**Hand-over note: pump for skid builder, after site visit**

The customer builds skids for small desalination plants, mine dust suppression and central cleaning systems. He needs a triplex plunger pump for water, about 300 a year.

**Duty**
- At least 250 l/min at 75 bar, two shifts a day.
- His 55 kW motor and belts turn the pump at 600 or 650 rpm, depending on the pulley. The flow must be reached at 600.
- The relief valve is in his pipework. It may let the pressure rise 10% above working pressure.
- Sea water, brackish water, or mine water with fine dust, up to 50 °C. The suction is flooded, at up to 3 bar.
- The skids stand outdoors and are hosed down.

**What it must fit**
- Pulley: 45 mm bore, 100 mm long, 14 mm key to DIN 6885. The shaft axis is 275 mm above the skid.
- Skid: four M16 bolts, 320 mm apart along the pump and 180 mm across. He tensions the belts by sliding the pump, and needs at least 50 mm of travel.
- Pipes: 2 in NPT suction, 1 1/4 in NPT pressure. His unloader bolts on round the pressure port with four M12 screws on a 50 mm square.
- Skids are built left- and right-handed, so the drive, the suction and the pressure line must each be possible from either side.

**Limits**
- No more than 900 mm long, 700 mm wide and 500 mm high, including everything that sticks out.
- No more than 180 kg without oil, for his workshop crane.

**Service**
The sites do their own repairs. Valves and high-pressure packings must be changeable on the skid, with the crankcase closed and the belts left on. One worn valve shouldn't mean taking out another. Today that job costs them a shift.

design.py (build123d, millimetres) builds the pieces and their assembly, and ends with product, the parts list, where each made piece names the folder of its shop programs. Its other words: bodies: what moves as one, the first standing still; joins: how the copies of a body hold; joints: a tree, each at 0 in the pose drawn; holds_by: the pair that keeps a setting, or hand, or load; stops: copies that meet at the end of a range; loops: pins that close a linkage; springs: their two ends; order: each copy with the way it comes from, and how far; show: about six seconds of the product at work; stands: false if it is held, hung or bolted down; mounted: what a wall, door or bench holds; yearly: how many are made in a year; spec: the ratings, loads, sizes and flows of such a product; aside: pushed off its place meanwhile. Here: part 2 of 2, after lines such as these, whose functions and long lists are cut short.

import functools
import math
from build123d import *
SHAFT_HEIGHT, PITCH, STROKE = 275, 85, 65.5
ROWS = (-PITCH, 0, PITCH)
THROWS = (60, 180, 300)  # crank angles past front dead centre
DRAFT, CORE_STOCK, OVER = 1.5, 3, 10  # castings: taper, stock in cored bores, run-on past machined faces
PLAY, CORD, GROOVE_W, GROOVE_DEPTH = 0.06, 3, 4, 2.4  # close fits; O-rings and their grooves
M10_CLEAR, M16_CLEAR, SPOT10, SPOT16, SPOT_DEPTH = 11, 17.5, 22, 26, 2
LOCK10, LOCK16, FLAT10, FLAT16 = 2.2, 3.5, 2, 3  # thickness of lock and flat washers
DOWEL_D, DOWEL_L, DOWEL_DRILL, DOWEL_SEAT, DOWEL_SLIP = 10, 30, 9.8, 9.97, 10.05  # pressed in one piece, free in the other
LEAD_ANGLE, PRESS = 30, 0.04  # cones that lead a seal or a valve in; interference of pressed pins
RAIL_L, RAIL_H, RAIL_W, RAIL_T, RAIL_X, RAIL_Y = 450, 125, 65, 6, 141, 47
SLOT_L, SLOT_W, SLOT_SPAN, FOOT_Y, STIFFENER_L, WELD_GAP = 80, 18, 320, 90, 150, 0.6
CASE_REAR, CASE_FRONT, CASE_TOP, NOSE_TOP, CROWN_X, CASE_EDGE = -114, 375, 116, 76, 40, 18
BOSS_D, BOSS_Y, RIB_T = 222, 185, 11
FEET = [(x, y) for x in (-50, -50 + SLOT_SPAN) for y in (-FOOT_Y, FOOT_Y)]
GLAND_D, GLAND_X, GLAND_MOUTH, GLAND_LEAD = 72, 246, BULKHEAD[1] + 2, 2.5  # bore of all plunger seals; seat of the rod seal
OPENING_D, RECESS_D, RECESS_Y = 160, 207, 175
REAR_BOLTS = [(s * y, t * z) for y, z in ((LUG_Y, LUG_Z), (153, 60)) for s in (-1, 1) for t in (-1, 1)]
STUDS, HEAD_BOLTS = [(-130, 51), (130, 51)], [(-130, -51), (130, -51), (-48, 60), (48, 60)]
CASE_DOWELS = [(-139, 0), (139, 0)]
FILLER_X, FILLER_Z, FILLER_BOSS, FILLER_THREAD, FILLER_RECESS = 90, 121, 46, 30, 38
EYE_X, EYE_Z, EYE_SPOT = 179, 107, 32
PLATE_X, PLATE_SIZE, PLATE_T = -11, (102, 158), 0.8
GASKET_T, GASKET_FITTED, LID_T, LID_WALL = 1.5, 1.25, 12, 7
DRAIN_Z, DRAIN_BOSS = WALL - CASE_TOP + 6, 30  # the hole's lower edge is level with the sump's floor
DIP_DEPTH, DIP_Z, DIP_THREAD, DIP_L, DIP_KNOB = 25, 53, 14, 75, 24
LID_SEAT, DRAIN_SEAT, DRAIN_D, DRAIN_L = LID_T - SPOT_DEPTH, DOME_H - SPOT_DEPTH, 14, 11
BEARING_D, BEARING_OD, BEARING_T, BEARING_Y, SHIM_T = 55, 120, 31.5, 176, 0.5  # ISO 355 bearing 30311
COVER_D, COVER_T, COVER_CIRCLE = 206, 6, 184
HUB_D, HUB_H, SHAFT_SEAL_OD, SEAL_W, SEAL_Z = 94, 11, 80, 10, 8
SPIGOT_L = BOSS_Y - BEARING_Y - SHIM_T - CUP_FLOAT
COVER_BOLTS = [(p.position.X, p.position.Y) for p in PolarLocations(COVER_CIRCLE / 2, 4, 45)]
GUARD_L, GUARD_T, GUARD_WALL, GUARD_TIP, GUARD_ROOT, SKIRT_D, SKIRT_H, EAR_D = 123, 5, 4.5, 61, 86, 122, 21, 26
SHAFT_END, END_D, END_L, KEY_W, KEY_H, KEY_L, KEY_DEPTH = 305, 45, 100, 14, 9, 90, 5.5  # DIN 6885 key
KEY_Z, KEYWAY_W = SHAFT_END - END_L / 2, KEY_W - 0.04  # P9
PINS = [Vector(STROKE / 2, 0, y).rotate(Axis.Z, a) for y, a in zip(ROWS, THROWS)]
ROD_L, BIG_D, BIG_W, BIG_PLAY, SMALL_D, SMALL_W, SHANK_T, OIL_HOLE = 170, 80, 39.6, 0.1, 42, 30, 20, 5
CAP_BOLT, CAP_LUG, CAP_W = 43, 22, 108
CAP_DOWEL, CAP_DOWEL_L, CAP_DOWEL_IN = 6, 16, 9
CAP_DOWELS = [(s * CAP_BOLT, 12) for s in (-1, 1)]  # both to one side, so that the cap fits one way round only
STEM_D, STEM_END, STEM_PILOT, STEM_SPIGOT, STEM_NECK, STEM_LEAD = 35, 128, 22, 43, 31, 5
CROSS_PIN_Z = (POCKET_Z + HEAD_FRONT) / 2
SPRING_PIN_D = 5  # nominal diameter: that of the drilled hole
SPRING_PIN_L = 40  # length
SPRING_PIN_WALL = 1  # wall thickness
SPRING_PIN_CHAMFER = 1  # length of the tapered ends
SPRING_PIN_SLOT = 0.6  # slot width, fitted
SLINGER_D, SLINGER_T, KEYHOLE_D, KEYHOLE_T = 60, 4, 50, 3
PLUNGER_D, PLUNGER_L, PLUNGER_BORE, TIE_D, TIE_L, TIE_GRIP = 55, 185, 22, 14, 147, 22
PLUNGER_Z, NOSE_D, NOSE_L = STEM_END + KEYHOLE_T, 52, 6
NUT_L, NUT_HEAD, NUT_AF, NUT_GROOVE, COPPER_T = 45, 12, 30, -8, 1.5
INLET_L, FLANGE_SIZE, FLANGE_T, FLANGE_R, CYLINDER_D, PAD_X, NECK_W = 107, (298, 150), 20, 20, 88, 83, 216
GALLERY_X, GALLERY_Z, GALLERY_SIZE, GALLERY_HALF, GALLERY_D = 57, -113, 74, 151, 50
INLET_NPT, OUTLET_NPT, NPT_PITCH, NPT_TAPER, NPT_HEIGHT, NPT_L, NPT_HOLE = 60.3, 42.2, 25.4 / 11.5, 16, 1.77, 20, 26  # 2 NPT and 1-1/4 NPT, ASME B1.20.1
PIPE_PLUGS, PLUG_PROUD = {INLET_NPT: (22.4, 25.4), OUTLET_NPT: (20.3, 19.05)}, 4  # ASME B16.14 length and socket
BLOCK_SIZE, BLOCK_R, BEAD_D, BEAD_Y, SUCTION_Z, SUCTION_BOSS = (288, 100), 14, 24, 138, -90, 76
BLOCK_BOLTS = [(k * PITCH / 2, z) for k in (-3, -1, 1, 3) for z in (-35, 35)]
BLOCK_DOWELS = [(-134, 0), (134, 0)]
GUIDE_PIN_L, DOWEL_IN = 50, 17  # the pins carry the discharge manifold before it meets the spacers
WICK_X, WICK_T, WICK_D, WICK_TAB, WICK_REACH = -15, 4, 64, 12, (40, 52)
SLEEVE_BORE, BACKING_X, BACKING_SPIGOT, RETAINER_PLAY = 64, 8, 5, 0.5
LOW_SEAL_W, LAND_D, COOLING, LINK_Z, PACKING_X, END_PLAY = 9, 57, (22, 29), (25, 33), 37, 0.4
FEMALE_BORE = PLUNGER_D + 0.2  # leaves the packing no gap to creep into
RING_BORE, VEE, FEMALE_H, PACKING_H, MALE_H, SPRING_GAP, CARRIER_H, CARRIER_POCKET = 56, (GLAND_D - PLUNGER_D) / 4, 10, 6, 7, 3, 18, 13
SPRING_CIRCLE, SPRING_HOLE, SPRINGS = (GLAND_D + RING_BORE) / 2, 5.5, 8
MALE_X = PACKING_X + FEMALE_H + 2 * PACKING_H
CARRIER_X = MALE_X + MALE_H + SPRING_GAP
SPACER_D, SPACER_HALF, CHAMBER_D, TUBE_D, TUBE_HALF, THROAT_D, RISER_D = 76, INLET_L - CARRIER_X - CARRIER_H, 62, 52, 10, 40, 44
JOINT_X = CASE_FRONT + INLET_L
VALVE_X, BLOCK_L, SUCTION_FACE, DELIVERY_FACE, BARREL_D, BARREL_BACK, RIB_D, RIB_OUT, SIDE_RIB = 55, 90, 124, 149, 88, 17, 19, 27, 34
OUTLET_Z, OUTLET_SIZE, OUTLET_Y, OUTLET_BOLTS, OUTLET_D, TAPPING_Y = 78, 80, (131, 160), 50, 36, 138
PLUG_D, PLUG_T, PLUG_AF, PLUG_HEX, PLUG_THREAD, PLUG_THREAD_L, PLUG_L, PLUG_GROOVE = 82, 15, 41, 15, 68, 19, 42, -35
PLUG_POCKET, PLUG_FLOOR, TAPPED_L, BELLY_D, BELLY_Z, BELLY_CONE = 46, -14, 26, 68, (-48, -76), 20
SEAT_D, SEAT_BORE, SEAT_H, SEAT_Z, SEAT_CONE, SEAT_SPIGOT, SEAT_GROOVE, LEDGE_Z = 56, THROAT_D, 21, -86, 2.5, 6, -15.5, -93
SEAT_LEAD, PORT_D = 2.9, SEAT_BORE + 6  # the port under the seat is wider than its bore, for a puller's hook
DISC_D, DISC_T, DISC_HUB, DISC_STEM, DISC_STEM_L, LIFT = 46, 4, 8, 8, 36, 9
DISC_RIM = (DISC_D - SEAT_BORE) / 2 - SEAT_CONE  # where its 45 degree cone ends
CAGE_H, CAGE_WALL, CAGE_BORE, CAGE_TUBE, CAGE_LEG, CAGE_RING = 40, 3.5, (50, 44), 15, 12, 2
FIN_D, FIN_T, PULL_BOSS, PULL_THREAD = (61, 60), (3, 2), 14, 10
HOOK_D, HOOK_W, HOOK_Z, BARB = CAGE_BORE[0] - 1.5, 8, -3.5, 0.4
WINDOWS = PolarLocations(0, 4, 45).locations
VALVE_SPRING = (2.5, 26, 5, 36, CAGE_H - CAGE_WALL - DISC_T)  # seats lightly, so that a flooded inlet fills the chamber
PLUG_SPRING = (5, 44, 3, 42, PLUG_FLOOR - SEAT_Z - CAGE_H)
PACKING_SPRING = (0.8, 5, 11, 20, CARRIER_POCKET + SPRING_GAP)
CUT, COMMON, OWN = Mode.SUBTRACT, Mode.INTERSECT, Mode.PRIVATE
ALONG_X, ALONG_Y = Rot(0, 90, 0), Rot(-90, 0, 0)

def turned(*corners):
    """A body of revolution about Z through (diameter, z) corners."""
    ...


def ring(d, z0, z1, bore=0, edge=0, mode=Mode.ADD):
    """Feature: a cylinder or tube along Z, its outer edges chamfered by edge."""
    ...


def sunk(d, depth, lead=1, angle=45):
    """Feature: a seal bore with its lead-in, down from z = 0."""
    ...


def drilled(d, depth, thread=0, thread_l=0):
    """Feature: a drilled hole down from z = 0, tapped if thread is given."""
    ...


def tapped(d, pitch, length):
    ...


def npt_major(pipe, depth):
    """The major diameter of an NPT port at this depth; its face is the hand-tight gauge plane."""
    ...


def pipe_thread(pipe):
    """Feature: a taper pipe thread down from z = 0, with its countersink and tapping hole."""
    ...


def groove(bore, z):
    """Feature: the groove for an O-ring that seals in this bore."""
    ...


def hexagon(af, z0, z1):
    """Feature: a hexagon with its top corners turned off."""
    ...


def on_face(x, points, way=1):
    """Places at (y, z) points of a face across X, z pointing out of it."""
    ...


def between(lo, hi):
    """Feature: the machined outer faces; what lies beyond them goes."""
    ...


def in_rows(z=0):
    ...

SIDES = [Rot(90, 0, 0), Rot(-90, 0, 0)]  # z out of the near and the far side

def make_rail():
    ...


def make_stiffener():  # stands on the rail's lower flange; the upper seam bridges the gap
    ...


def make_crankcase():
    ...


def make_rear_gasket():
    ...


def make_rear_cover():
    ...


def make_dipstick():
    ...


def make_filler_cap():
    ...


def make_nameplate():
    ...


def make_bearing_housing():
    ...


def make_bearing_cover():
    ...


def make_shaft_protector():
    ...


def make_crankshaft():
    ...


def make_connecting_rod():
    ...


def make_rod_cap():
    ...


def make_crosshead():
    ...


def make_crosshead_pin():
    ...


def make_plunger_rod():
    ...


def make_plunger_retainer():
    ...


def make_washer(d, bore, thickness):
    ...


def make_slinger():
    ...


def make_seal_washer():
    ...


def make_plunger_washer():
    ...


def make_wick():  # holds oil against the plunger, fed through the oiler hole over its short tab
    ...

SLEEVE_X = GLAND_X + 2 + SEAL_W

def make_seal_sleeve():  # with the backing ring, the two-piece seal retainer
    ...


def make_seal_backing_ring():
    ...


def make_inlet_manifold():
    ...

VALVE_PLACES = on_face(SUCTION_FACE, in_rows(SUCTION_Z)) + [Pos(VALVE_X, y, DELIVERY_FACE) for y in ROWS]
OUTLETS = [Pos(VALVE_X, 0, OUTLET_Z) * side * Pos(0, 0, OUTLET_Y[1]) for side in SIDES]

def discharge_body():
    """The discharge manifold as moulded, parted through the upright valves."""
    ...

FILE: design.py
@functools.cache
def discharge_room():
    """The core: valve chambers, plunger chambers and the outlet gallery."""
    rough, port = CHAMBER_D - 2 * CORE_STOCK, SEAT_Z - SEAT_H - 25
    funnel = BELLY_Z[1] - (BELLY_D - PORT_D) / 2 / math.tan(math.radians(BELLY_CONE))
    with BuildPart() as room:
        with Locations(*VALVE_PLACES):
            add(turned((0, 4 * OVER), (rough, 4 * OVER), (rough, BELLY_Z[0] + 3), (BELLY_D, BELLY_Z[0] - 3), (BELLY_D, BELLY_Z[1]), (PORT_D, funnel), (PORT_D, port), (0, port)))
        with Locations(*on_face(0, in_rows())):
            ring(CHAMBER_D, -4 * OVER, BLOCK_L - 13, edge=6)
        with Locations(*on_face(0, in_rows(SUCTION_Z))):
            ring(PORT_D, -4 * OVER, 0)
        with Locations(*[(VALVE_X, y, 0) for y in ROWS]):
            ring(RISER_D, SUCTION_Z, 0)
        with Locations(Pos(VALVE_X, 0, OUTLET_Z) * ALONG_Y):
            ring(OUTLET_D - 2, -OUTLET_Y[1] - 4 * OVER, OUTLET_Y[1] + 4 * OVER)
    return room.part


def make_discharge_manifold():
    with BuildPart() as manifold:
        add(discharge_body())
        between((0, -OUTLET_Y[1], 2 * SUCTION_Z), (SUCTION_FACE, OUTLET_Y[1], DELIVERY_FACE))
        add(discharge_room(), mode=CUT)
        with Locations(*VALVE_PLACES):
            ring(PLUG_THREAD, -TAPPED_L + 4, 0, mode=CUT)
            ring(PLUG_THREAD - 2, -TAPPED_L, 0, mode=CUT)
            with Locations((0, 0, -TAPPED_L)):
                sunk(CHAMBER_D, -LEDGE_Z - TAPPED_L, 1.5)
            with Locations((0, 0, LEDGE_Z)):
                sunk(SEAT_D, LEDGE_Z - SEAT_Z + SEAT_H, SEAT_LEAD, LEAD_ANGLE)
        with Locations(*on_face(0, in_rows(), -1)):
            sunk(SPACER_D, SPACER_HALF)
        with Locations(*on_face(0, in_rows(SUCTION_Z), -1)):
            sunk(TUBE_D, TUBE_HALF)
        with Locations(*on_face(0, BLOCK_DOWELS, -1)):
            drilled(DOWEL_DRILL, GUIDE_PIN_L - DOWEL_IN + 3, DOWEL_SLIP, GUIDE_PIN_L - DOWEL_IN + 1)
        with Locations(*on_face(0, BLOCK_BOLTS)):
            ring(M16_CLEAR, 0, BLOCK_L, mode=CUT)
            ring(SPOT16, BLOCK_L - SPOT_DEPTH, BLOCK_L + OVER, mode=CUT)
        with Locations(*OUTLETS):
            pipe_thread(OUTLET_NPT)
            with GridLocations(OUTLET_BOLTS, OUTLET_BOLTS, 2, 2):
                tapped(12, 1.75, 16)
        with Locations(*[(VALVE_X, s * TAPPING_Y, DELIVERY_FACE) for s in (-1, 1)]):
            tapped(8, 1.25, 16)  # for the head's lifting eyes
    return manifold.part


def chevron(z0, z1, back=VEE, front=VEE, d=GLAND_D - 0.1, bore=RING_BORE):
    """Feature: a ring whose faces dip toward -z in a vee."""
    middle = (GLAND_D + PLUNGER_D) / 2
    lean = lambda z, dip, at: z - dip * (1 - abs(at - middle) / (GLAND_D - middle))
    add(turned(*[(at, lean(z0, back, at)) for at in (bore, middle, d) if back or at != middle],
               *[(at, lean(z1, front, at)) for at in (d, middle, bore) if front or at != middle]))


def make_female_adapter():
    with BuildPart() as adapter:
        chevron(0, FEMALE_H, back=0, bore=FEMALE_BORE)
    return adapter.part


def make_male_adapter():
    with BuildPart() as adapter:
        chevron(0, MALE_H, front=0)
    return adapter.part


def make_v_packing():  # as fitted; free, its lips stand out to press on plunger and bore
    with BuildPart() as packing:
        chevron(0, PACKING_H, d=GLAND_D, bore=PLUNGER_D)
    return packing.part


def make_spring_carrier():
    with BuildPart() as carrier:
        ring(GLAND_D - 0.1, 0, CARRIER_H, bore=RING_BORE)
        with PolarLocations(SPRING_CIRCLE / 2, SPRINGS):
            ring(SPRING_HOLE, 0, CARRIER_POCKET, mode=CUT)
    return carrier.part


def make_spacer(d, bore, half, play):
    with BuildPart() as spacer:
        ring(d - play, -half, half, bore=bore, edge=1)
        for s in (-1, 1):
            groove(d, s * half / 2)
    return spacer.part


def make_packing_spacer():
    return make_spacer(SPACER_D, LAND_D + 1, SPACER_HALF, PLAY)


def make_inlet_spacer():  # floats on its O-rings, so that it doesn't fight the guide pins
    return make_spacer(TUBE_D, THROAT_D, TUBE_HALF, 0.25)


def make_valve_seat():
    with BuildPart() as seat:
        ring(SEAT_D - PLAY, -SEAT_H, -SEAT_SPIGOT, edge=0.5)
        spigot, neck = HOOK_D + 2 * BARB, HOOK_D - 0.1  # the cage's hooks snap over the spigot, and centre it on the neck
        add(turned((0, -SEAT_SPIGOT), (neck, -SEAT_SPIGOT), (neck, HOOK_Z + 0.1), (spigot, HOOK_Z + 0.1), (spigot, -2), (spigot - 1.2, 0), (0, 0)))
        sunk(SEAT_BORE, SEAT_H, SEAT_CONE)
        groove(SEAT_D, SEAT_GROOVE)
    return seat.part


def make_valve_disc():
    with BuildPart() as disc:
        add(turned((0, -SEAT_CONE), (SEAT_BORE, -SEAT_CONE), (DISC_D, DISC_RIM), (DISC_D, DISC_T), (0, DISC_T)))
        ring(VALVE_SPRING[1] - 2 * VALVE_SPRING[0] - 1, 0, DISC_HUB, edge=0.5)
        ring(DISC_STEM - 0.3, 0, DISC_STEM_L, edge=1)
    return disc.part


def cage_hollow():
    """The cone inside the valve cage."""
    (foot, neck), roof = CAGE_BORE, CAGE_H - CAGE_WALL
    return turned((0, -SEAT_SPIGOT), (foot, -SEAT_SPIGOT), (foot, 0), (neck, roof), (0, roof))


def cage_pin():
    """The guide for the disc's stem, with draft."""
    return turned((0, 0), (DISC_STEM + 0.7, 0), (DISC_STEM - 0.3, CAGE_H + PULL_BOSS), (0, CAGE_H + PULL_BOSS))


def cage_cross(widths, diameters):
    """Feature: four tapering blades over the cage's height."""
    z = -SEAT_SPIGOT
    with BuildPart() as cross:
        with BuildSketch(Plane.XZ):
            Polygon((-widths[0] / 2, z), (widths[0] / 2, z), (widths[1] / 2, CAGE_H), (-widths[1] / 2, CAGE_H), align=None)
        add(extrude(amount=CHAMBER_D, both=True), rotation=(0, 0, 90))
        add(turned((0, z), (diameters[0], z), (diameters[1], CAGE_H), (0, CAGE_H)), mode=COMMON)
    add(cross.part)


def cage_body():  # spring guide and bush moulded in one with it
    """The valve cage as moulded. Its fins centre it on the way in, and stop it short of the seat's bore if it is upside down."""
    (foot, neck), roof, wall = CAGE_BORE, CAGE_H - CAGE_WALL, 2 * CAGE_WALL
    with BuildPart() as hook:  # one in each window, where the thin ring gives
        add(turned((foot + 1, -SEAT_SPIGOT), (foot, -SEAT_SPIGOT), (HOOK_D, HOOK_Z - 0.3), (HOOK_D, HOOK_Z), (foot + 1, HOOK_Z)))
        Box(foot, HOOK_W, CAGE_H, align=(Align.MIN, Align.CENTER, Align.CENTER), mode=COMMON)
    with BuildPart() as cage:
        cage_cross((CAGE_LEG, CAGE_LEG - 3), (foot + wall + 1, neck + wall))
        cage_cross(FIN_T, FIN_D)
        add(turned((0, -SEAT_SPIGOT), (foot + 2 * CAGE_RING + 0.2, -SEAT_SPIGOT), (foot + 2 * CAGE_RING, 0), (0, 0)))
        add(turned((0, roof), (neck, roof), (neck - 0.5, CAGE_H), (0, CAGE_H)))
        add(cage_hollow(), mode=CUT)
        with Locations(*WINDOWS):
            add(hook.part)
        add(turned((0, DISC_HUB + LIFT), (CAGE_TUBE - 1, DISC_HUB + LIFT), (CAGE_TUBE, roof), (0, roof)))
        add(turned((0, CAGE_H), (CAGE_TUBE + 1, CAGE_H), (CAGE_TUBE + 0.5, CAGE_H + PULL_BOSS), (0, CAGE_H + PULL_BOSS)))
        add(cage_pin(), mode=CUT)
    return cage.part


def make_valve_cage():
    with BuildPart() as cage:
        add(cage_body())
        with Locations((0, 0, CAGE_H + PULL_BOSS)):  # a bolt screwed in here pulls the whole valve
            tapped(PULL_THREAD, 1.5, PULL_BOSS - 3)
    return cage.part


def make_valve_plug():
    with BuildPart() as plug:
        ring(PLUG_D, 0, PLUG_T, edge=1)
        hexagon(PLUG_AF, PLUG_T, PLUG_T + PLUG_HEX)
        ring(PLUG_THREAD - 3, -4, 0)
        ring(PLUG_THREAD, -PLUG_THREAD_L, -4, edge=1.5)
        ring(CHAMBER_D - PLAY, -PLUG_L, -4, edge=1)
        groove(CHAMBER_D, PLUG_GROOVE)
        ring(PLUG_POCKET, -PLUG_L, PLUG_FLOOR, mode=CUT)
    return plug.part


def make_spring(wire, d, coils, free, fitted):
    """A coil spring, as the tube that it fills when fitted."""
    return make_washer(d, d - 2 * wire, fitted)


# Bought parts
def make_hex_bolt(d, length):
    af, head = {10: (16, 6.4), 16: (24, 10)}[d]
    with BuildPart() as bolt:
        hexagon(af, 0, head)
        ring(d, -length, 1, edge=0.6)
    return bolt.part

def make_socket_screw(d, length):
    with BuildPart() as screw:
        ring(1.5 * d, 0, d)
        chamfer(screw.edges().group_by(Axis.Z)[-1], d / 12)
        ring(d, -length, 1, edge=0.6)
        with BuildSketch(Plane.XY.offset(d)):
            RegularPolygon(7 * d / 16, 6, major_radius=False)
        extrude(amount=-0.55 * d, mode=CUT)
    return screw.part


def make_nut():
    with BuildPart() as nut:
        hexagon(24, 0, 14.8)
        Hole(8)
    return nut.part


def make_pin(d, z0, z1):
    with BuildPart() as pin:
        ring(d, z0, z1, edge=0.6)
    return pin.part


def make_spring_pin_pin():
    with BuildPart() as pin:
        with Locations((0, 0, -SPRING_PIN_L / 2)):
            Cylinder(SPRING_PIN_D / 2, SPRING_PIN_L)
            chamfer(pin.edges().filter_by(GeomType.CIRCLE), SPRING_PIN_CHAMFER, 0.5 * SPRING_PIN_WALL)
            Cylinder(SPRING_PIN_D / 2 - SPRING_PIN_WALL, SPRING_PIN_L, mode=Mode.SUBTRACT)
        with Locations((0, -SPRING_PIN_D / 2, -SPRING_PIN_L / 2)):
            Box(SPRING_PIN_SLOT, SPRING_PIN_D, SPRING_PIN_L, mode=Mode.SUBTRACT)
    return pin.part


def make_plunger():  # its nose leads the seals on, and the mouth of its bore the retainer's O-ring
    with BuildPart() as plunger:
        add(turned((0, 0), (PLUNGER_D - 1, 0), (PLUNGER_D, 0.5), (PLUNGER_D, PLUNGER_L - NOSE_L), (NOSE_D, PLUNGER_L), (0, PLUNGER_L)))
        with Locations((0, 0, PLUNGER_L)):
            sunk(PLUNGER_BORE, PLUNGER_L, 1, LEAD_ANGLE)
    return plunger.part


def make_oring(bore):
    """The O-ring that seals in this bore."""
    with BuildPart() as oring:
        Torus((bore - 5 + CORD) / 2, CORD / 2)
    return oring.part


def make_lip_seal(d, outer, w):  # as fitted; free, its lip is under size and its outside 0.3 over
    """The lip and the open side face +z."""
    with BuildPart() as seal:
        add(turned((d + 4, 0), (outer, 0), (outer, w), (outer - 5, w), (outer - 5, 0.3 * w), (d + 7, 0.3 * w), (d + 7, 0.9 * w), (d + 3, 0.9 * w), (d, 0.75 * w), (d, 0.6 * w)))
    return seal.part


def make_bearing_cup():
    with BuildPart() as cup:
        add(turned((96, 0), (BEARING_OD - 4, 0), (BEARING_OD, 2), (BEARING_OD, 25), (107.5, 25)))
    return cup.part


def make_bearing_cone():  # inner ring, cage and rollers as one cone
    with BuildPart() as cone:
        add(turned((BEARING_D, 2.5), (72, 2.5), (72, 4), (97.8, 4), (107.45, 25), (82, 27), (82, BEARING_T), (BEARING_D + 5, BEARING_T), (BEARING_D, BEARING_T - 2.5)))
    return cone.part


def make_key():
    with BuildPart() as key:
        with BuildSketch():
            SlotOverall(KEY_L, KEY_W)
        extrude(amount=KEY_H)
    return key.part


def make_eye_bolt():
    with BuildPart() as eye:
        add(turned((0, -20.5), (12, -20.5), (12, 0), (30, 0), (30, 4.5), (7, 10), (0, 10)))
        with Locations(Pos(0, 0, 26) * ALONG_Y):
            Torus(21, 6)
    return eye.part


def make_head_eye():
    with BuildPart() as eye:
        add(turned((0, -13), (8, -13), (8, 0), (20, 0), (20, 4), (5, 7), (0, 7)))
        with Locations(Pos(0, 0, 18) * ALONG_Y):
            Torus(14, 4)
    return eye.part


def make_drain_plug():
    with BuildPart() as plug:
        ring(14, -12, 0)
        ring(19, 0, 3)
        hexagon(13, 3, 9)
    return plug.part


def make_pipe_plug(pipe):  # as made up tight
    length, socket = PIPE_PLUGS[pipe]
    top, nose = (npt_major(pipe, z - PLUG_PROUD) for z in (0, length))
    with BuildPart() as plug:
        add(turned((0, -length), (nose - 2, -length), (nose, 1 - length), (top, -1), (top - 2, 0), (0, 0)))
        with BuildSketch():
            RegularPolygon(socket / 2, 6, major_radius=False)
        extrude(amount=-length / 2, mode=CUT)
    return plug.part


# Places in the product
AXIS = Pos(0, 0, SHAFT_HEIGHT)
WRISTS = [Vector(p.X + math.sqrt(ROD_L ** 2 - p.Y ** 2), p.Z, SHAFT_HEIGHT) for p in PINS]
BIG_ENDS = [Vector(p.X, p.Z, SHAFT_HEIGHT - p.Y) for p in PINS]
VALVES = [AXIS * Pos(JOINT_X, 0, 0) * place for place in VALVE_PLACES]
PACKING_SPRINGS = [AXIS * s * p for s in on_face(CASE_FRONT + MALE_X + MALE_H, in_rows()) for p in PolarLocations(SPRING_CIRCLE / 2, SPRINGS)]

if __name__ == "__main__":
    rails = [Pos(RAIL_X, 0, RAIL_H / 2) * side * Pos(0, 0, RAIL_Y) for side in SIDES]
    feet = [Pos(x, y, RAIL_H - RAIL_T) * Rot(180, 0, 0) for x, y in FEET]
    sides = [AXIS * side for side in SIDES]
    covers = [side * Pos(0, 0, BOSS_Y) for side in sides]
    bearings = [side * Pos(0, 0, BEARING_Y) * Rot(180, 0, 0) for side in sides]
    cover_bolts = [cover * Pos(x, y, COVER_T + GUARD_T * (cover is covers[0] and x * y < 0)) for cover in covers for x, y in COVER_BOLTS]
    lid = AXIS * Location(Plane((CASE_REAR - GASKET_FITTED, 0, 0), x_dir=(0, -1, 0), z_dir=(-1, 0, 0)))
    lid_bolts = [lid * Pos(x, y, LID_SEAT) for x, y in REAR_BOLTS]
    drain, dip = lid * Pos(0, DRAIN_Z, DRAIN_SEAT), lid * Pos(0, DIP_Z, DIP_DEPTH) * ALONG_Y
    crank = AXIS * ALONG_Y
    rods = [Location(Plane(j, x_dir=w - j, z_dir=(0, 1, 0))) for j, w in zip(BIG_ENDS, WRISTS)]
    cap_bolts = [rod * place for rod in rods for place in on_face(-CAP_LUG, [(-CAP_BOLT, 0), (CAP_BOLT, 0)], -1)]
    heads = [Pos(w) * ALONG_X for w in WRISTS]
    tips = [head * Pos(0, 0, PLUNGER_Z + PLUNGER_L) for head in heads]
    row = lambda x, z=0: [AXIS * place for place in on_face(x, in_rows(z))]
    stack = lambda x: row(CASE_FRONT + x)
    face = lambda x, points: [AXIS * place for place in on_face(x, points)]
    flange = CASE_FRONT + FLANGE_T
    seats = [valve * Pos(0, 0, SEAT_Z) for valve in VALVES]
    up = lambda z: Pos(0, 0, z)
    each = lambda piece, places, shift=Location(): [place * shift * piece for place in places]

    assembly = Compound(children=[
        AXIS * make_crankcase(),  # Crankcase-1
        *each(make_rail(), rails),  # Rail
        *each(make_stiffener(), [up(-WELD_GAP / 2) * rail for rail in rails], up(RAIL_W - RAIL_T)),  # Stiffener
        *each(make_washer(30, 17, FLAT16), feet),  # Flat washer M16
        *each(make_washer(27.4, 16.2, LOCK16), [f * up(FLAT16) for f in feet] + face(flange, STUDS + HEAD_BOLTS)),  # Lock washer M16
        *each(make_hex_bolt(16, 40), feet, up(FLAT16 + LOCK16)),  # Foot screw
        AXIS * Pos(PLATE_X, 0, CASE_TOP) * make_nameplate(),  # Nameplate-1
        AXIS * Pos(EYE_X, 0, EYE_Z) * Rot(0, 0, -12) * make_eye_bolt(),  # Lifting eye-1
        *each(make_head_eye(), [AXIS * Pos(JOINT_X + VALVE_X, s * TAPPING_Y, DELIVERY_FACE) * Rot(0, 0, 28 * s) for s in (-1, 1)]),  # Head eye
        AXIS * Pos(FILLER_X, 0, FILLER_Z) * make_filler_cap(),  # Filler cap-1
        AXIS * Pos(FILLER_X, 0, FILLER_Z - GROOVE_DEPTH / 2) * make_oring(FILLER_THREAD + 5),  # Filler O-ring-1
        lid * up((-GASKET_FITTED - GASKET_T) / 2) * make_rear_gasket(),  # Rear gasket-1
        lid * make_rear_cover(),  # Rear cover-1
        *each(make_washer(20, 10.5, FLAT10), cover_bolts + lid_bolts),  # Flat washer M10
        *each(make_washer(18.1, 10.2, LOCK10), [b * up(FLAT10) for b in cover_bolts + lid_bolts] + cap_bolts),  # Lock washer M10
        *each(make_hex_bolt(10, 30), lid_bolts, up(FLAT10 + LOCK10)),  # Rear cover screw
        drain * make_washer(18, 14.2, COPPER_T),  # Sealing ring-1
        dip * up((GASKET_FITTED - GASKET_T) / 2) * make_washer(22, DIP_THREAD, GASKET_T),  # Dipstick gasket-1
        drain * up(COPPER_T) * make_drain_plug(),  # Drain plug-1
        dip * up(GASKET_FITTED) * make_dipstick(),  # Dipstick-1
        *each(make_bearing_housing(), covers),  # Bearing housing
        *each(make_oring(OPENING_D), sides, up(RECESS_Y - 8)),  # Housing O-ring
        *each(make_bearing_cup(), bearings),  # Bearing cup
        *each(make_bearing_cone(), bearings),  # Bearing cone
        *each(make_washer(BEARING_OD - 0.2, BEARING_OD - 16, SHIM_T), sides, up(BEARING_Y)),  # Shim
        *each(make_bearing_cover(), covers),  # Bearing cover
        *each(make_oring(BEARING_OD), covers, up(-SPIGOT_L / 2)),  # Cover O-ring
        *each(make_lip_seal(BEARING_D, SHAFT_SEAL_OD, SEAL_W), covers, up(SEAL_Z) * Rot(180, 0, 0)),  # Shaft seal
        covers[0] * up(COVER_T) * Rot(0, 0, -45) * make_shaft_protector(),  # Shaft protector-1
        *each(make_hex_bolt(10, 40), cover_bolts, up(FLAT10 + LOCK10)),  # Cover screw
        crank * make_crankshaft(),  # Crankshaft-1
        crank * Pos(END_D / 2 - KEY_DEPTH, 0, KEY_Z) * ALONG_X * make_key(),  # Key-1
        *each(make_connecting_rod(), rods),  # Connecting rod
        *each(make_rod_cap(), rods),  # Rod cap
        *each(make_hex_bolt(10, 45), cap_bolts, up(LOCK10)),  # Rod bolt
        *each(make_pin(CAP_DOWEL, 0, CAP_DOWEL_L), [rod * place for rod in rods for place in on_face(CAP_DOWEL_IN, CAP_DOWELS, -1)]),  # Cap dowel
        *each(make_crosshead(), heads),  # Crosshead
        *each(make_crosshead_pin(), heads, ALONG_Y),  # Crosshead pin
        *each(make_spring_pin_pin(), heads, up(CROSS_PIN_Z) * ALONG_Y * up(SPRING_PIN_L / 2)),  # Cross pin
        *each(make_plunger_rod(), heads),  # Plunger rod
        *each(make_seal_washer(), row(GLAND_X)),  # Seal washer
        *each(make_lip_seal(STEM_D, GLAND_D, SEAL_W), row(SLEEVE_X), Rot(180, 0, 0)),  # Rod seal
        *each(make_slinger(), heads, up(STEM_END - SLINGER_T)),  # Slinger
        *each(make_plunger_washer(), heads, up(STEM_END)),  # Plunger washer
        *each(make_pin(TIE_D, -TIE_L, 0), heads, up(STEM_END + STEM_SPIGOT - TIE_GRIP + TIE_L)),  # Plunger stud
        *each(make_plunger(), heads, up(PLUNGER_Z)),  # Plunger
        *each(make_washer(29, 22.2, COPPER_T), tips),  # Retainer gasket
        *each(make_plunger_retainer(), tips, up(COPPER_T)),  # Plunger retainer
        *each(make_oring(PLUNGER_BORE), tips, up(COPPER_T + NUT_GROOVE)),  # Retainer O-ring
        *each(make_seal_sleeve(), row(SLEEVE_X)),  # Seal sleeve
        *each(make_wick(), stack(WICK_X)),  # Wick
        *each(make_seal_backing_ring(), stack(WICK_X + WICK_T)),  # Seal backing ring
        *each(make_lip_seal(PLUNGER_D, GLAND_D, LOW_SEAL_W), stack(BACKING_X)),  # Low-pressure seal
        AXIS * Pos(CASE_FRONT, 0, 0) * make_inlet_manifold(),  # Inlet manifold-1
        *each(make_pin(DOWEL_D, 0, DOWEL_L), face(CASE_FRONT - DOWEL_IN, CASE_DOWELS)),  # Dowel
        *each(make_pin(DOWEL_D, 0, GUIDE_PIN_L), face(JOINT_X - DOWEL_IN, BLOCK_DOWELS)),  # Guide pin
        *each(make_pin(16, -70, 0), face(CASE_FRONT + 43, STUDS)),  # Stud
        *each(make_nut(), face(flange + LOCK16, STUDS)),  # Nut
        *each(make_hex_bolt(16, 50), face(flange + LOCK16, HEAD_BOLTS)),  # Manifold screw
        *each(make_female_adapter(), stack(PACKING_X)),  # Female adapter
        *each(make_v_packing(), stack(PACKING_X + FEMALE_H) + stack(MALE_X - PACKING_H)),  # V-packing
        *each(make_male_adapter(), stack(MALE_X)),  # Male adapter
        *each(make_spring(*PACKING_SPRING), PACKING_SPRINGS),  # Packing spring
        *each(make_spring_carrier(), stack(CARRIER_X)),  # Spring carrier
        *each(make_packing_spacer(), row(JOINT_X)),  # Packing spacer
        *each(make_oring(SPACER_D), row(JOINT_X - SPACER_HALF / 2) + row(JOINT_X + SPACER_HALF / 2)),  # Packing spacer O-ring
        *each(make_inlet_spacer(), row(JOINT_X, SUCTION_Z)),  # Inlet spacer
        *each(make_oring(TUBE_D), row(JOINT_X - TUBE_HALF / 2, SUCTION_Z) + row(JOINT_X + TUBE_HALF / 2, SUCTION_Z)),  # Inlet spacer O-ring
        AXIS * Pos(JOINT_X, 0, 0) * make_discharge_manifold(),  # Discharge manifold-1
        *each(make_socket_screw(16, 110), face(JOINT_X + BLOCK_L - SPOT_DEPTH, BLOCK_BOLTS)),  # Head screw
        *each(make_valve_seat(), seats),  # Valve seat
        *each(make_oring(SEAT_D), seats, up(SEAT_GROOVE)),  # Seat O-ring
        *each(make_valve_disc(), seats),  # Valve disc
        *each(make_spring(*VALVE_SPRING), seats, up(DISC_T)),  # Valve spring
        *each(make_valve_cage(), seats, Rot(0, 0, 45)),  # Valve cage
        *each(make_spring(*PLUG_SPRING), seats, up(CAGE_H)),  # Plug spring
        *each(make_valve_plug(), VALVES),  # Valve plug
        *each(make_oring(CHAMBER_D), VALVES, up(PLUG_GROOVE)),  # Plug O-ring
        AXIS * Pos(CASE_FRONT + GALLERY_X, GALLERY_HALF + PLUG_PROUD, GALLERY_Z) * ALONG_Y * make_pipe_plug(INLET_NPT),  # Inlet plug-1
        AXIS * Pos(JOINT_X, 0, 0) * OUTLETS[1] * up(PLUG_PROUD) * make_pipe_plug(OUTLET_NPT),  # Outlet plug-1
    ])


def copies(name, *numbers):
    return [f"{name}-{n}" for n in numbers]


def every(name, count):
    return copies(name, *range(1, count + 1))


def made(name, material, finish, **more):
    return {name: {"folder": name.lower().replace(" ", "_"), "material": material, "finish": finish, **more}}


def thread(male, d, pitch, start, end):
    return {"male": male, "d": d, "pitch": pitch, "from": list(start), "to": list(end)}


def pipe_plug(size, pipe):
    taper = {**thread(True, npt_major(pipe, 0), NPT_PITCH, (0, 0, -PIPE_PLUGS[pipe][0]), (0, 0, 0)), "taper": f"1:{NPT_TAPER}"}
    return {"bought": f"pipe plug {size} NPT, hexagon socket", "material": SS, "finish": BRIGHT, "threads": [taper]}


def oring(bore):
    return {"bought": f"ORING {bore - 5}x{CORD}", "material": "rubber NBR"}


def put(names, way, travel):
    return {"put": names, "from": way, "travel": travel}


def both_sides(name, travel, first=1, count=1):
    return [put(copies(name, *range(first + k * count, first + (k + 1) * count)), [0, 2 * k - 1, 0], travel) for k in (0, 1)]


def valve_moves(angle):
    """A suction valve is open while its plunger draws back, a delivery valve while it advances."""
    speeds = [round(LIFT * math.sin(math.radians(angle + a)), 1) for a in THROWS]
    return {f"valve {k + 1}": max(0, v) for k, v in enumerate(speeds + [-v for v in speeds])}


PAINT, PLATED, ZINC, BRIGHT, PLASTIC = "#8c8e91 paint", "satin chrome", "zinc steel", "stainless steel", "#8a8a8a plastic"
SS, ALLOY = "stainless steel 316", "aluminium A356"
HEAD_BRONZE = "bronze CuAl10Fe5Ni5"  # nickel-aluminium bronze, 7.6 g/cm3
BRONZE = "phosphor bronze"
ROD_BRONZE = "phosphor bronze"
SPRING_WIRE = "stainless steel 304"
FRONT, BACK, TOP = [1, 0, 0], [-1, 0, 0], [0, 0, 1]
THREE, SIX = (1, 2, 3), range(1, 7)
BEARING = {"bought": "taper roller bearing 30311, 55 x 120 x 31.5", "material": "bearing steel 100Cr6", "finish": "ground steel"}
RUBBER = {"material": "rubber NBR", "finish": "black rubber"}

valve_point = lambda k, z: list((VALVES[k - 1] * Pos(0, 0, z)).position)
valve_way = lambda k: FRONT if k < 4 else TOP
rod_way = lambda k: list((BIG_ENDS[k - 1] - WRISTS[k - 1]).normalized())

product = {
    "name": "Triplex plunger pump",
    "yearly": 300,
    "pieces": {
        **made("Crankcase", ALLOY, PAINT, threads=[thread(False, 16, 2, (CASE_FRONT, y, z), (CASE_FRONT - 31, y, z)) for y, z in STUDS]),
        **made("Rail", "mild steel S235", ZINC),
        **made("Stiffener", "mild steel S235", ZINC),
        **made("Nameplate", "aluminium 5052-H32", "aluminium"),
        **made("Filler cap", "acetal (POM)", PLASTIC, threads=[thread(True, FILLER_THREAD, 1.5, (0, 0, -18), (0, 0, -7))]),

        **made("Rear gasket", "rubber NBR", "black rubber"),
        **made("Rear cover", ALLOY, PAINT),
        **made("Dipstick", "ABS", PLASTIC, threads=[thread(True, DIP_THREAD, 1.5, (0, 0, -15), (0, 0, -3))]),
        **made("Bearing housing", "steel C45", ZINC),
        **made("Bearing cover", "aluminium 6061-T6", PAINT),
        **made("Shaft protector", ALLOY, PAINT),
        **made("Crankshaft", "alloy steel 42CrMo4", "ground steel"),
        **made("Connecting rod", ROD_BRONZE, "bronze"),
        **made("Rod cap", ROD_BRONZE, "bronze"),
        **made("Crosshead", "cast iron", "cast iron"),
        **made("Crosshead pin", "alloy steel 42CrMo4", "ground steel"),
        **made("Plunger rod", SS, BRIGHT),
        **made("Seal washer", "mild steel S235", ZINC),
        **made("Slinger", "rubber NBR", "black rubber"),
        **made("Plunger washer", SS, BRIGHT),
        **made("Plunger retainer", "stainless steel 304", BRIGHT),
        **made("Seal sleeve", "acetal (POM)", "white plastic"),
        **made("Wick", "felt", "white felt"),
        **made("Seal backing ring", "acetal (POM)", "white plastic"),
        **made("Inlet manifold", HEAD_BRONZE, PLATED),
        **made("Female adapter", "acetal (POM)", "black plastic"),
        **made("Male adapter", SS, BRIGHT),
        **made("Packing spring", SPRING_WIRE, BRIGHT),
        **made("Spring carrier", "brass C360", "brass"),
        **made("Packing spacer", SS, BRIGHT),
        **made("Inlet spacer", SS, BRIGHT),
        **made("Discharge manifold", HEAD_BRONZE, PLATED, threads=[thread(False, PLUG_THREAD, 2, p.position, (p * Pos(0, 0, 4 - TAPPED_L)).position) for p in VALVE_PLACES]),
        **made("Valve seat", SS, BRIGHT),
        **made("Valve disc", SS, BRIGHT),
        **made("Valve spring", SPRING_WIRE, BRIGHT),
        **made("Valve cage", "acetal (POM)", "black plastic"),
        **made("Plug spring", SPRING_WIRE, BRIGHT),
        **made("Valve plug", BRONZE, PLATED, threads=[thread(True, PLUG_THREAD, 2, (0, 0, -PLUG_THREAD_L), (0, 0, -4))]),
        "Foot screw": {"bought": "ISO4017 M16x40"},
        "Manifold screw": {"bought": "ISO4017 M16x50"},
        "Head screw": {"bought": "ISO4762 M16x110", "finish": PLATED},  # steel, chrome-plated like the manifolds
        "Cover screw": {"bought": "ISO4017 M10x40"},
        "Rear cover screw": {"bought": "ISO4017 M10x30"},
        "Rod bolt": {"bought": "ISO4017 M10x45"},
        "Cap dowel": {"bought": f"ISO2338 {CAP_DOWEL}x{CAP_DOWEL_L}"},
        "Cross pin": {"bought": "slotted spring pin ISO 8752 5 x 40, heavy duty, 17.54 kN", "material": "spring steel", "finish": "oiled spring steel", "grams": 3.687},
        "Stud": {"bought": "ROD M16x70"},
        "Plunger stud": {"bought": f"ROD M{TIE_D}x{TIE_L}", "material": "stainless steel 304"},
        "Nut": {"bought": "ISO4032 M16"},
        "Dowel": {"bought": f"ISO2338 {DOWEL_D}x{DOWEL_L}", "material": "stainless steel 304"},
        "Guide pin": {"bought": f"ISO2338 {DOWEL_D}x{GUIDE_PIN_L}", "material": "stainless steel 304"},
        "Flat washer M10": {"bought": "ISO7089 M10"},
        "Flat washer M16": {"bought": "ISO7089 M16"},
        "Lock washer M10": {"bought": "spring lock washer M10, DIN 127 B, 10.2 x 18.1 x 2.2", "material": ZINC, "finish": ZINC},
        "Lock washer M16": {"bought": "spring lock washer M16, DIN 127 B, 16.2 x 27.4 x 3.5", "material": ZINC, "finish": ZINC},
        "Key": {"bought": "parallel key DIN6885 A 14 x 9 x 90, steel C45", "material": "steel C45", "finish": "bright steel"},
        "Lifting eye": {"bought": "eye bolt DIN580 M12, 340 kg, steel C15E, zinc-plated", "material": "forged steel C15E", "finish": ZINC, "threads": [thread(True, 12, 1.75, (0, 0, -20.5), (0, 0, 0))]},  # 240 kg at up to 45 degrees; used together with the head eyes
        "Head eye": {"bought": "eye bolt DIN580 M8, 140 kg, steel C15E, zinc-plated", "material": "forged steel C15E", "finish": ZINC, "threads": [thread(True, 8, 1.25, (0, 0, -13), (0, 0, 0))]},  # rings turned toward the hook
        "Drain plug": {"bought": "screw plug DIN910 M14x1.5, steel, hexagon head 13", "material": "mild steel S235", "finish": ZINC, "threads": [thread(True, 14, 1.5, (0, 0, -12), (0, 0, -2))]},
        "Inlet plug": pipe_plug("2", INLET_NPT),
        "Outlet plug": pipe_plug("1-1/4", OUTLET_NPT),
        "Sealing ring": {"bought": "flat sealing ring DIN 7603 14 x 18 x 1.5, copper, for M14", "material": "copper, annealed", "finish": "copper"},
        "Dipstick gasket": {"bought": "flat rubber washer 14 x 22 x 1.5, nbr", **RUBBER},
        "Retainer gasket": {"bought": "flat sealing ring DIN 7603 22 x 29 x 1.5, copper, for M22", "material": "copper, annealed", "finish": "copper"},
        "Bearing cup": BEARING,
        "Bearing cone": BEARING,
        "Shim": {"bought": "shim ring 104 x 120 x 0.5, steel", "material": "steel", "finish": "bright steel"},
        "Shaft seal": {"bought": "rotary shaft seal 55 x 80 x 10, type A, nbr", **RUBBER},
        "Rod seal": {"bought": "rod oil seal 35 x 72 x 10, nbr", **RUBBER},
        "Low-pressure seal": {"bought": "water lip seal 55 x 72 x 9, nbr, stainless spring", **RUBBER},
        "V-packing": {"bought": "V-packing seal 55 x 72, PTFE blend, 200 bar", "material": "PTFE", "finish": "white plastic"},
        "Plunger": {"bought": "ground alumina plunger tube 55 x 22 x 185, nose and bore chamfered", "material": "ceramic", "finish": "white ceramic", "grams": 1400},  # its bore is ground too, to H8
        "Filler O-ring": oring(FILLER_THREAD + 5),
        "Housing O-ring": oring(OPENING_D),
        "Cover O-ring": oring(BEARING_OD),
        "Retainer O-ring": oring(PLUNGER_BORE),
        "Packing spacer O-ring": oring(SPACER_D),
        "Inlet spacer O-ring": oring(TUBE_D),
        "Seat O-ring": oring(SEAT_D),
        "Plug O-ring": oring(CHAMBER_D),
    },
    "bodies": {
        "frame": ["Crankcase-1"],
        "crank": ["Crankshaft-1", "Key-1", "Bearing cone-1", "Bearing cone-2"],
        **{f"rod {k}": [f"Connecting rod-{k}", f"Rod cap-{k}", *copies("Rod bolt", 2 * k - 1, 2 * k), *copies("Cap dowel", 2 * k - 1, 2 * k),
                        *copies("Lock washer M10", 15 + 2 * k, 16 + 2 * k)] for k in THREE},
        **{f"plunger {k}": [f"{name}-{k}" for name in ("Crosshead", "Crosshead pin", "Cross pin", "Plunger rod", "Slinger", "Plunger washer", "Plunger stud",
                                                       "Plunger", "Retainer gasket", "Plunger retainer", "Retainer O-ring")] for k in THREE},
        **{f"disc {k}": [f"Valve disc-{k}"] for k in SIX},
    },
    "joins": [
        # Rod bolts, studs, retainers and valve plugs also have thread-locker, the pipe plugs thread sealant
        *[[f"Stiffener-{k}", f"Rail-{k}", "weld"] for k in (1, 2)],  # MIG seams along both flanges
        *[[f"Bearing cone-{k}", "Crankshaft-1", "press"] for k in (1, 2)],
        *[[f"Shaft seal-{k}", f"Bearing cover-{k}", "press"] for k in (1, 2)],
        *[[f"{name}-{k}", casting, "press"] for name, casting in (("Dowel", "Crankcase-1"), ("Guide pin", "Inlet manifold-1")) for k in (1, 2)],
        *[[f"Cap dowel-{k}", f"Connecting rod-{(k + 1) // 2}", "press"] for k in SIX],
        *[[f"{name}-{k}", f"Crosshead-{k}", "press"] for name in ("Crosshead pin", "Plunger rod", "Cross pin") for k in THREE],
        *[[f"Rod seal-{k}", "Crankcase-1", "press"] for k in THREE],
        *[[f"Low-pressure seal-{k}", "Inlet manifold-1", "press"] for k in THREE],
        *[[f"Slinger-{k}", f"Plunger rod-{k}", "press"] for k in THREE],
        *[[f"Valve cage-{k}", f"Valve seat-{k}", "snap"] for k in SIX],
        ["Key-1", "Crankshaft-1", "press"],
        ["Nameplate-1", "Crankcase-1", "glue"],
    ],
    "joints": [
        {"name": "crank", "type": "hinge", "on": "frame", "moves": "crank", "at": [0, 0, SHAFT_HEIGHT], "axis": [0, 1, 0]},
        *[{"name": f"big end {k}", "type": "hinge", "on": "crank", "moves": f"rod {k}", "at": list(BIG_ENDS[k - 1]), "axis": [0, 1, 0]} for k in THREE],
        *[{"name": f"stroke {k}", "type": "slide", "on": "frame", "moves": f"plunger {k}", "at": list(w), "axis": FRONT,
           "range": [ROD_L - STROKE / 2 - w.X, ROD_L + STROKE / 2 - w.X]} for k, w in zip(THREE, WRISTS)],
        *[{"name": f"valve {k}", "type": "slide", "on": "frame", "moves": f"disc {k}", "at": valve_point(k, SEAT_Z), "axis": valve_way(k),
           "range": [0, LIFT], "holds_by": "load"} for k in SIX],  # the liquid lifts it, its spring shuts it
    ],
    "loops": [{"between": [f"rod {k}", f"plunger {k}"], "at": list(WRISTS[k - 1]), "axis": [0, 1, 0]} for k in THREE],
    "stops": [{"joint": f"valve {k}", "at": at, "between": [f"Valve disc-{k}", f"{name}-{k}"]} for k in SIX for at, name in ((0, "Valve seat"), (LIFT, "Valve cage"))],
    "springs": [{"copy": f"Valve spring-{k}", "from": [f"disc {k}", valve_point(k, SEAT_Z + DISC_T)], "to": ["frame", valve_point(k, SEAT_Z + CAGE_H - CAGE_WALL)]} for k in SIX]
    + [{"copy": f"Plug spring-{k}", "from": ["frame", valve_point(k, SEAT_Z + CAGE_H)], "to": ["frame", valve_point(k, PLUG_FLOOR)]} for k in SIX]
    + [{"copy": f"Packing spring-{k}", "from": ["frame", list(p.position)], "to": ["frame", list(p.position + (PACKING_SPRING[4], 0, 0))]} for k, p in enumerate(PACKING_SPRINGS, 1)],
    "order": [
        {"put": ["Rail-1", "Rail-2"]},
        *both_sides("Stiffener", 20),
        {"group": "case", "steps": [{"put": ["Crankcase-1"]}, put(every("Dowel", 2), FRONT, 40)]},  # the bare case stands on its rear face under the press
        put(["@case"], TOP, 50),
        *[{"put": copies(name, k, k + 2), "path": [[0, 0, -45], [0, side, 0]]} for name in ("Flat washer M16", "Lock washer M16", "Foot screw") for k, side in ((1, -60), (2, 60))],
        *[step for k in THREE for step in (
            {"group": f"crosshead {k}", "steps": [
                {"put": [f"Crosshead-{k}"]}, put([f"Plunger rod-{k}"], FRONT, 30), put([f"Connecting rod-{k}"], BACK, 70),
                put([f"Cross pin-{k}", f"Crosshead pin-{k}"], [0, -1, 0], 80), put(copies("Cap dowel", 2 * k - 1, 2 * k), rod_way(k), 20)]},
            put([f"@crosshead {k}"], BACK, 520))],
        {"put": ["Crankshaft-1"], "path": [[-7, 0, 0], [0, 620, 0]],
         "aside": {copy: [48, 0, 0] if k != 2 else [95, 0, 0] for k in THREE for copy in copies("Cap dowel", 2 * k - 1, 2 * k)
                   + [f"{name}-{k}" for name in ("Connecting rod", "Crosshead", "Crosshead pin", "Cross pin", "Plunger rod")]}},
        *[step for k in (1, 2) for step in (
            {"group": f"housing {k}", "steps": [{"put": [f"Bearing housing-{k}"]}, put([f"Housing O-ring-{k}"], [0, 3 - 2 * k, 0], 40)]},
            put([f"@housing {k}"], [0, 2 * k - 3, 0], 180))],
        *both_sides("Bearing cone", 180), *both_sides("Bearing cup", 180), *both_sides("Shim", 140),
        *[step for k in (1, 2) for step in (
            {"group": f"cover {k}", "steps": [{"put": [f"Bearing cover-{k}"]}, put([f"Shaft seal-{k}", f"Cover O-ring-{k}"], [0, 3 - 2 * k, 0], 30)]},
            put([f"@cover {k}"], [0, 2 * k - 3, 0], 140))],
        put(["Shaft protector-1"], [0, -1, 0], 130),
        *both_sides("Flat washer M10", 20, count=4), *both_sides("Lock washer M10", 20, count=4), *both_sides("Cover screw", 50, count=4),
        *[put(names, rod_way(k), 60) for k in THREE for names in ([f"Rod cap-{k}"], copies("Lock washer M10", 15 + 2 * k, 16 + 2 * k), copies("Rod bolt", 2 * k - 1, 2 * k))],
        *[put(names, BACK, 40) for names in (["Rear gasket-1"], ["Rear cover-1"], copies("Flat washer M10", *range(9, 17)), copies("Lock washer M10", *range(9, 17)),
                                             every("Rear cover screw", 8), ["Sealing ring-1"], ["Drain plug-1"])],
        *[put(every(name, 3), FRONT, 200) for name in ("Seal washer", "Rod seal", "Slinger", "Plunger washer", "Plunger stud", "Plunger", "Retainer gasket")],
        *[step for k in THREE for step in (
            {"group": f"retainer {k}", "steps": [{"put": [f"Plunger retainer-{k}"]}, put([f"Retainer O-ring-{k}"], BACK, 50)]},
            put([f"@retainer {k}"], FRONT, 60))],
        *[put(every(name, 3), FRONT, 290) for name in ("Seal sleeve", "Wick", "Seal backing ring")],
        put(every("Stud", 2), FRONT, 40),
        {"group": "inlet", "steps": [{"put": ["Inlet manifold-1"]}, put(every("Low-pressure seal", 3), BACK, 30), put(every("Guide pin", 2), FRONT, 30)]},
        put(["@inlet"], FRONT, 170),
        *[{"put": names, "path": [[25, 0, 0], [0, 0, 60]]} for names in (copies("Lock washer M16", 5, 6), every("Nut", 2))],
        *[step for k, way in enumerate(([0, -60, 0], [0, 60, 0], [0, 0, 60], [0, 0, 60]), 1) for step in (
            {"group": f"screw {k}", "steps": [{"put": [f"Manifold screw-{k}"]}, put([f"Lock washer M16-{k + 6}"], BACK, 55)]},
            {"put": [f"@screw {k}"], "path": [[48, 0, 0], way]})],
        *[put(names, FRONT, 130) for names in (every("Female adapter", 3), every("V-packing", 3), copies("V-packing", 4, 5, 6), every("Male adapter", 3))],
        *[step for k in THREE for step in (
            {"group": f"carrier {k}", "steps": [{"put": [f"Spring carrier-{k}"]}, put(copies("Packing spring", *range(SPRINGS * k - SPRINGS + 1, SPRINGS * k + 1)), BACK, 20)]},
            put([f"@carrier {k}"], FRONT, 110))],
        *[step for name in ("Packing spacer", "Inlet spacer") for k in THREE for step in (
            {"group": f"{name} {k}", "steps": [{"put": [f"{name}-{k}"]}, put([f"{name} O-ring-{k}"], BACK, 20), put([f"{name} O-ring-{k + 3}"], FRONT, 20)]},
            put([f"@{name} {k}"], FRONT, 80))],
        put(["Discharge manifold-1"], FRONT, 70),
        put(every("Head screw", 8), FRONT, 150),
        *[step for k in SIX for step in (
            {"group": f"cartridge {k}", "steps": [{"put": [f"Valve seat-{k}"]}, *[put([f"{name}-{k}"], valve_way(k), 60) for name in ("Seat O-ring", "Valve disc", "Valve spring", "Valve cage")]]},
            put([f"@cartridge {k}"], valve_way(k), 120), put([f"Plug spring-{k}"], valve_way(k), 60))],
        *[step for k in SIX for step in (
            {"group": f"plug {k}", "steps": [{"put": [f"Valve plug-{k}"]}, put([f"Plug O-ring-{k}"], [-v for v in valve_way(k)], 20)]},
            put([f"@plug {k}"], valve_way(k), 60))],
        put(["Inlet plug-1", "Outlet plug-1"], [0, 1, 0], 30),
        put(["Filler O-ring-1", "Dipstick gasket-1", "Nameplate-1", "Lifting eye-1", *every("Head eye", 2)], TOP, 90),
        put(["Filler cap-1", "Dipstick-1"], TOP, 160),
        put(["Key-1"], FRONT, 20),
    ],
    "show": [{"move": {"crank": angle, **valve_moves(angle)}, "seconds": 0.25, "steady": True} for angle in range(30, 721, 30)],
    "spec": {
        "size": [801, 619, 460],
        "grams": 157000,
        "mates": [["Inlet manifold-1", "2 NPT"], ["Discharge manifold-1", "1-1/4 NPT"]],
        "loads": [{"in": "Discharge manifold-1", "bar": 83}, {"in": "Inlet manifold-1", "bar": 3.5}, {"joint": "crank", "newton_metres": 675}],  # the relief valve belongs to the pipework
        "work": [{"drive": "crank", "by": "motor", "out": f"stroke {k}", "travel": STROKE, "newtons": 19700, "rated": 808000} for k in THREE],  # a 55 kW motor, belted down to 650 rpm
        "flows": [{"of": "water", "bar": 83, "in": [CASE_FRONT + GALLERY_X, 10 - GALLERY_HALF, SHAFT_HEIGHT + GALLERY_Z],
                   "out": [JOINT_X + VALVE_X, 10 - OUTLET_Y[1], SHAFT_HEIGHT + OUTLET_Z],
                   "open": {f"valve {k}": LIFT for k in SIX}, "shut": {f"valve {k}": 0 for k in SIX}}],  # a cylinder's two valves open in turn, never together
    },
    "stands": False,
    "mounted": ["Rail-1", "Rail-2"],
}
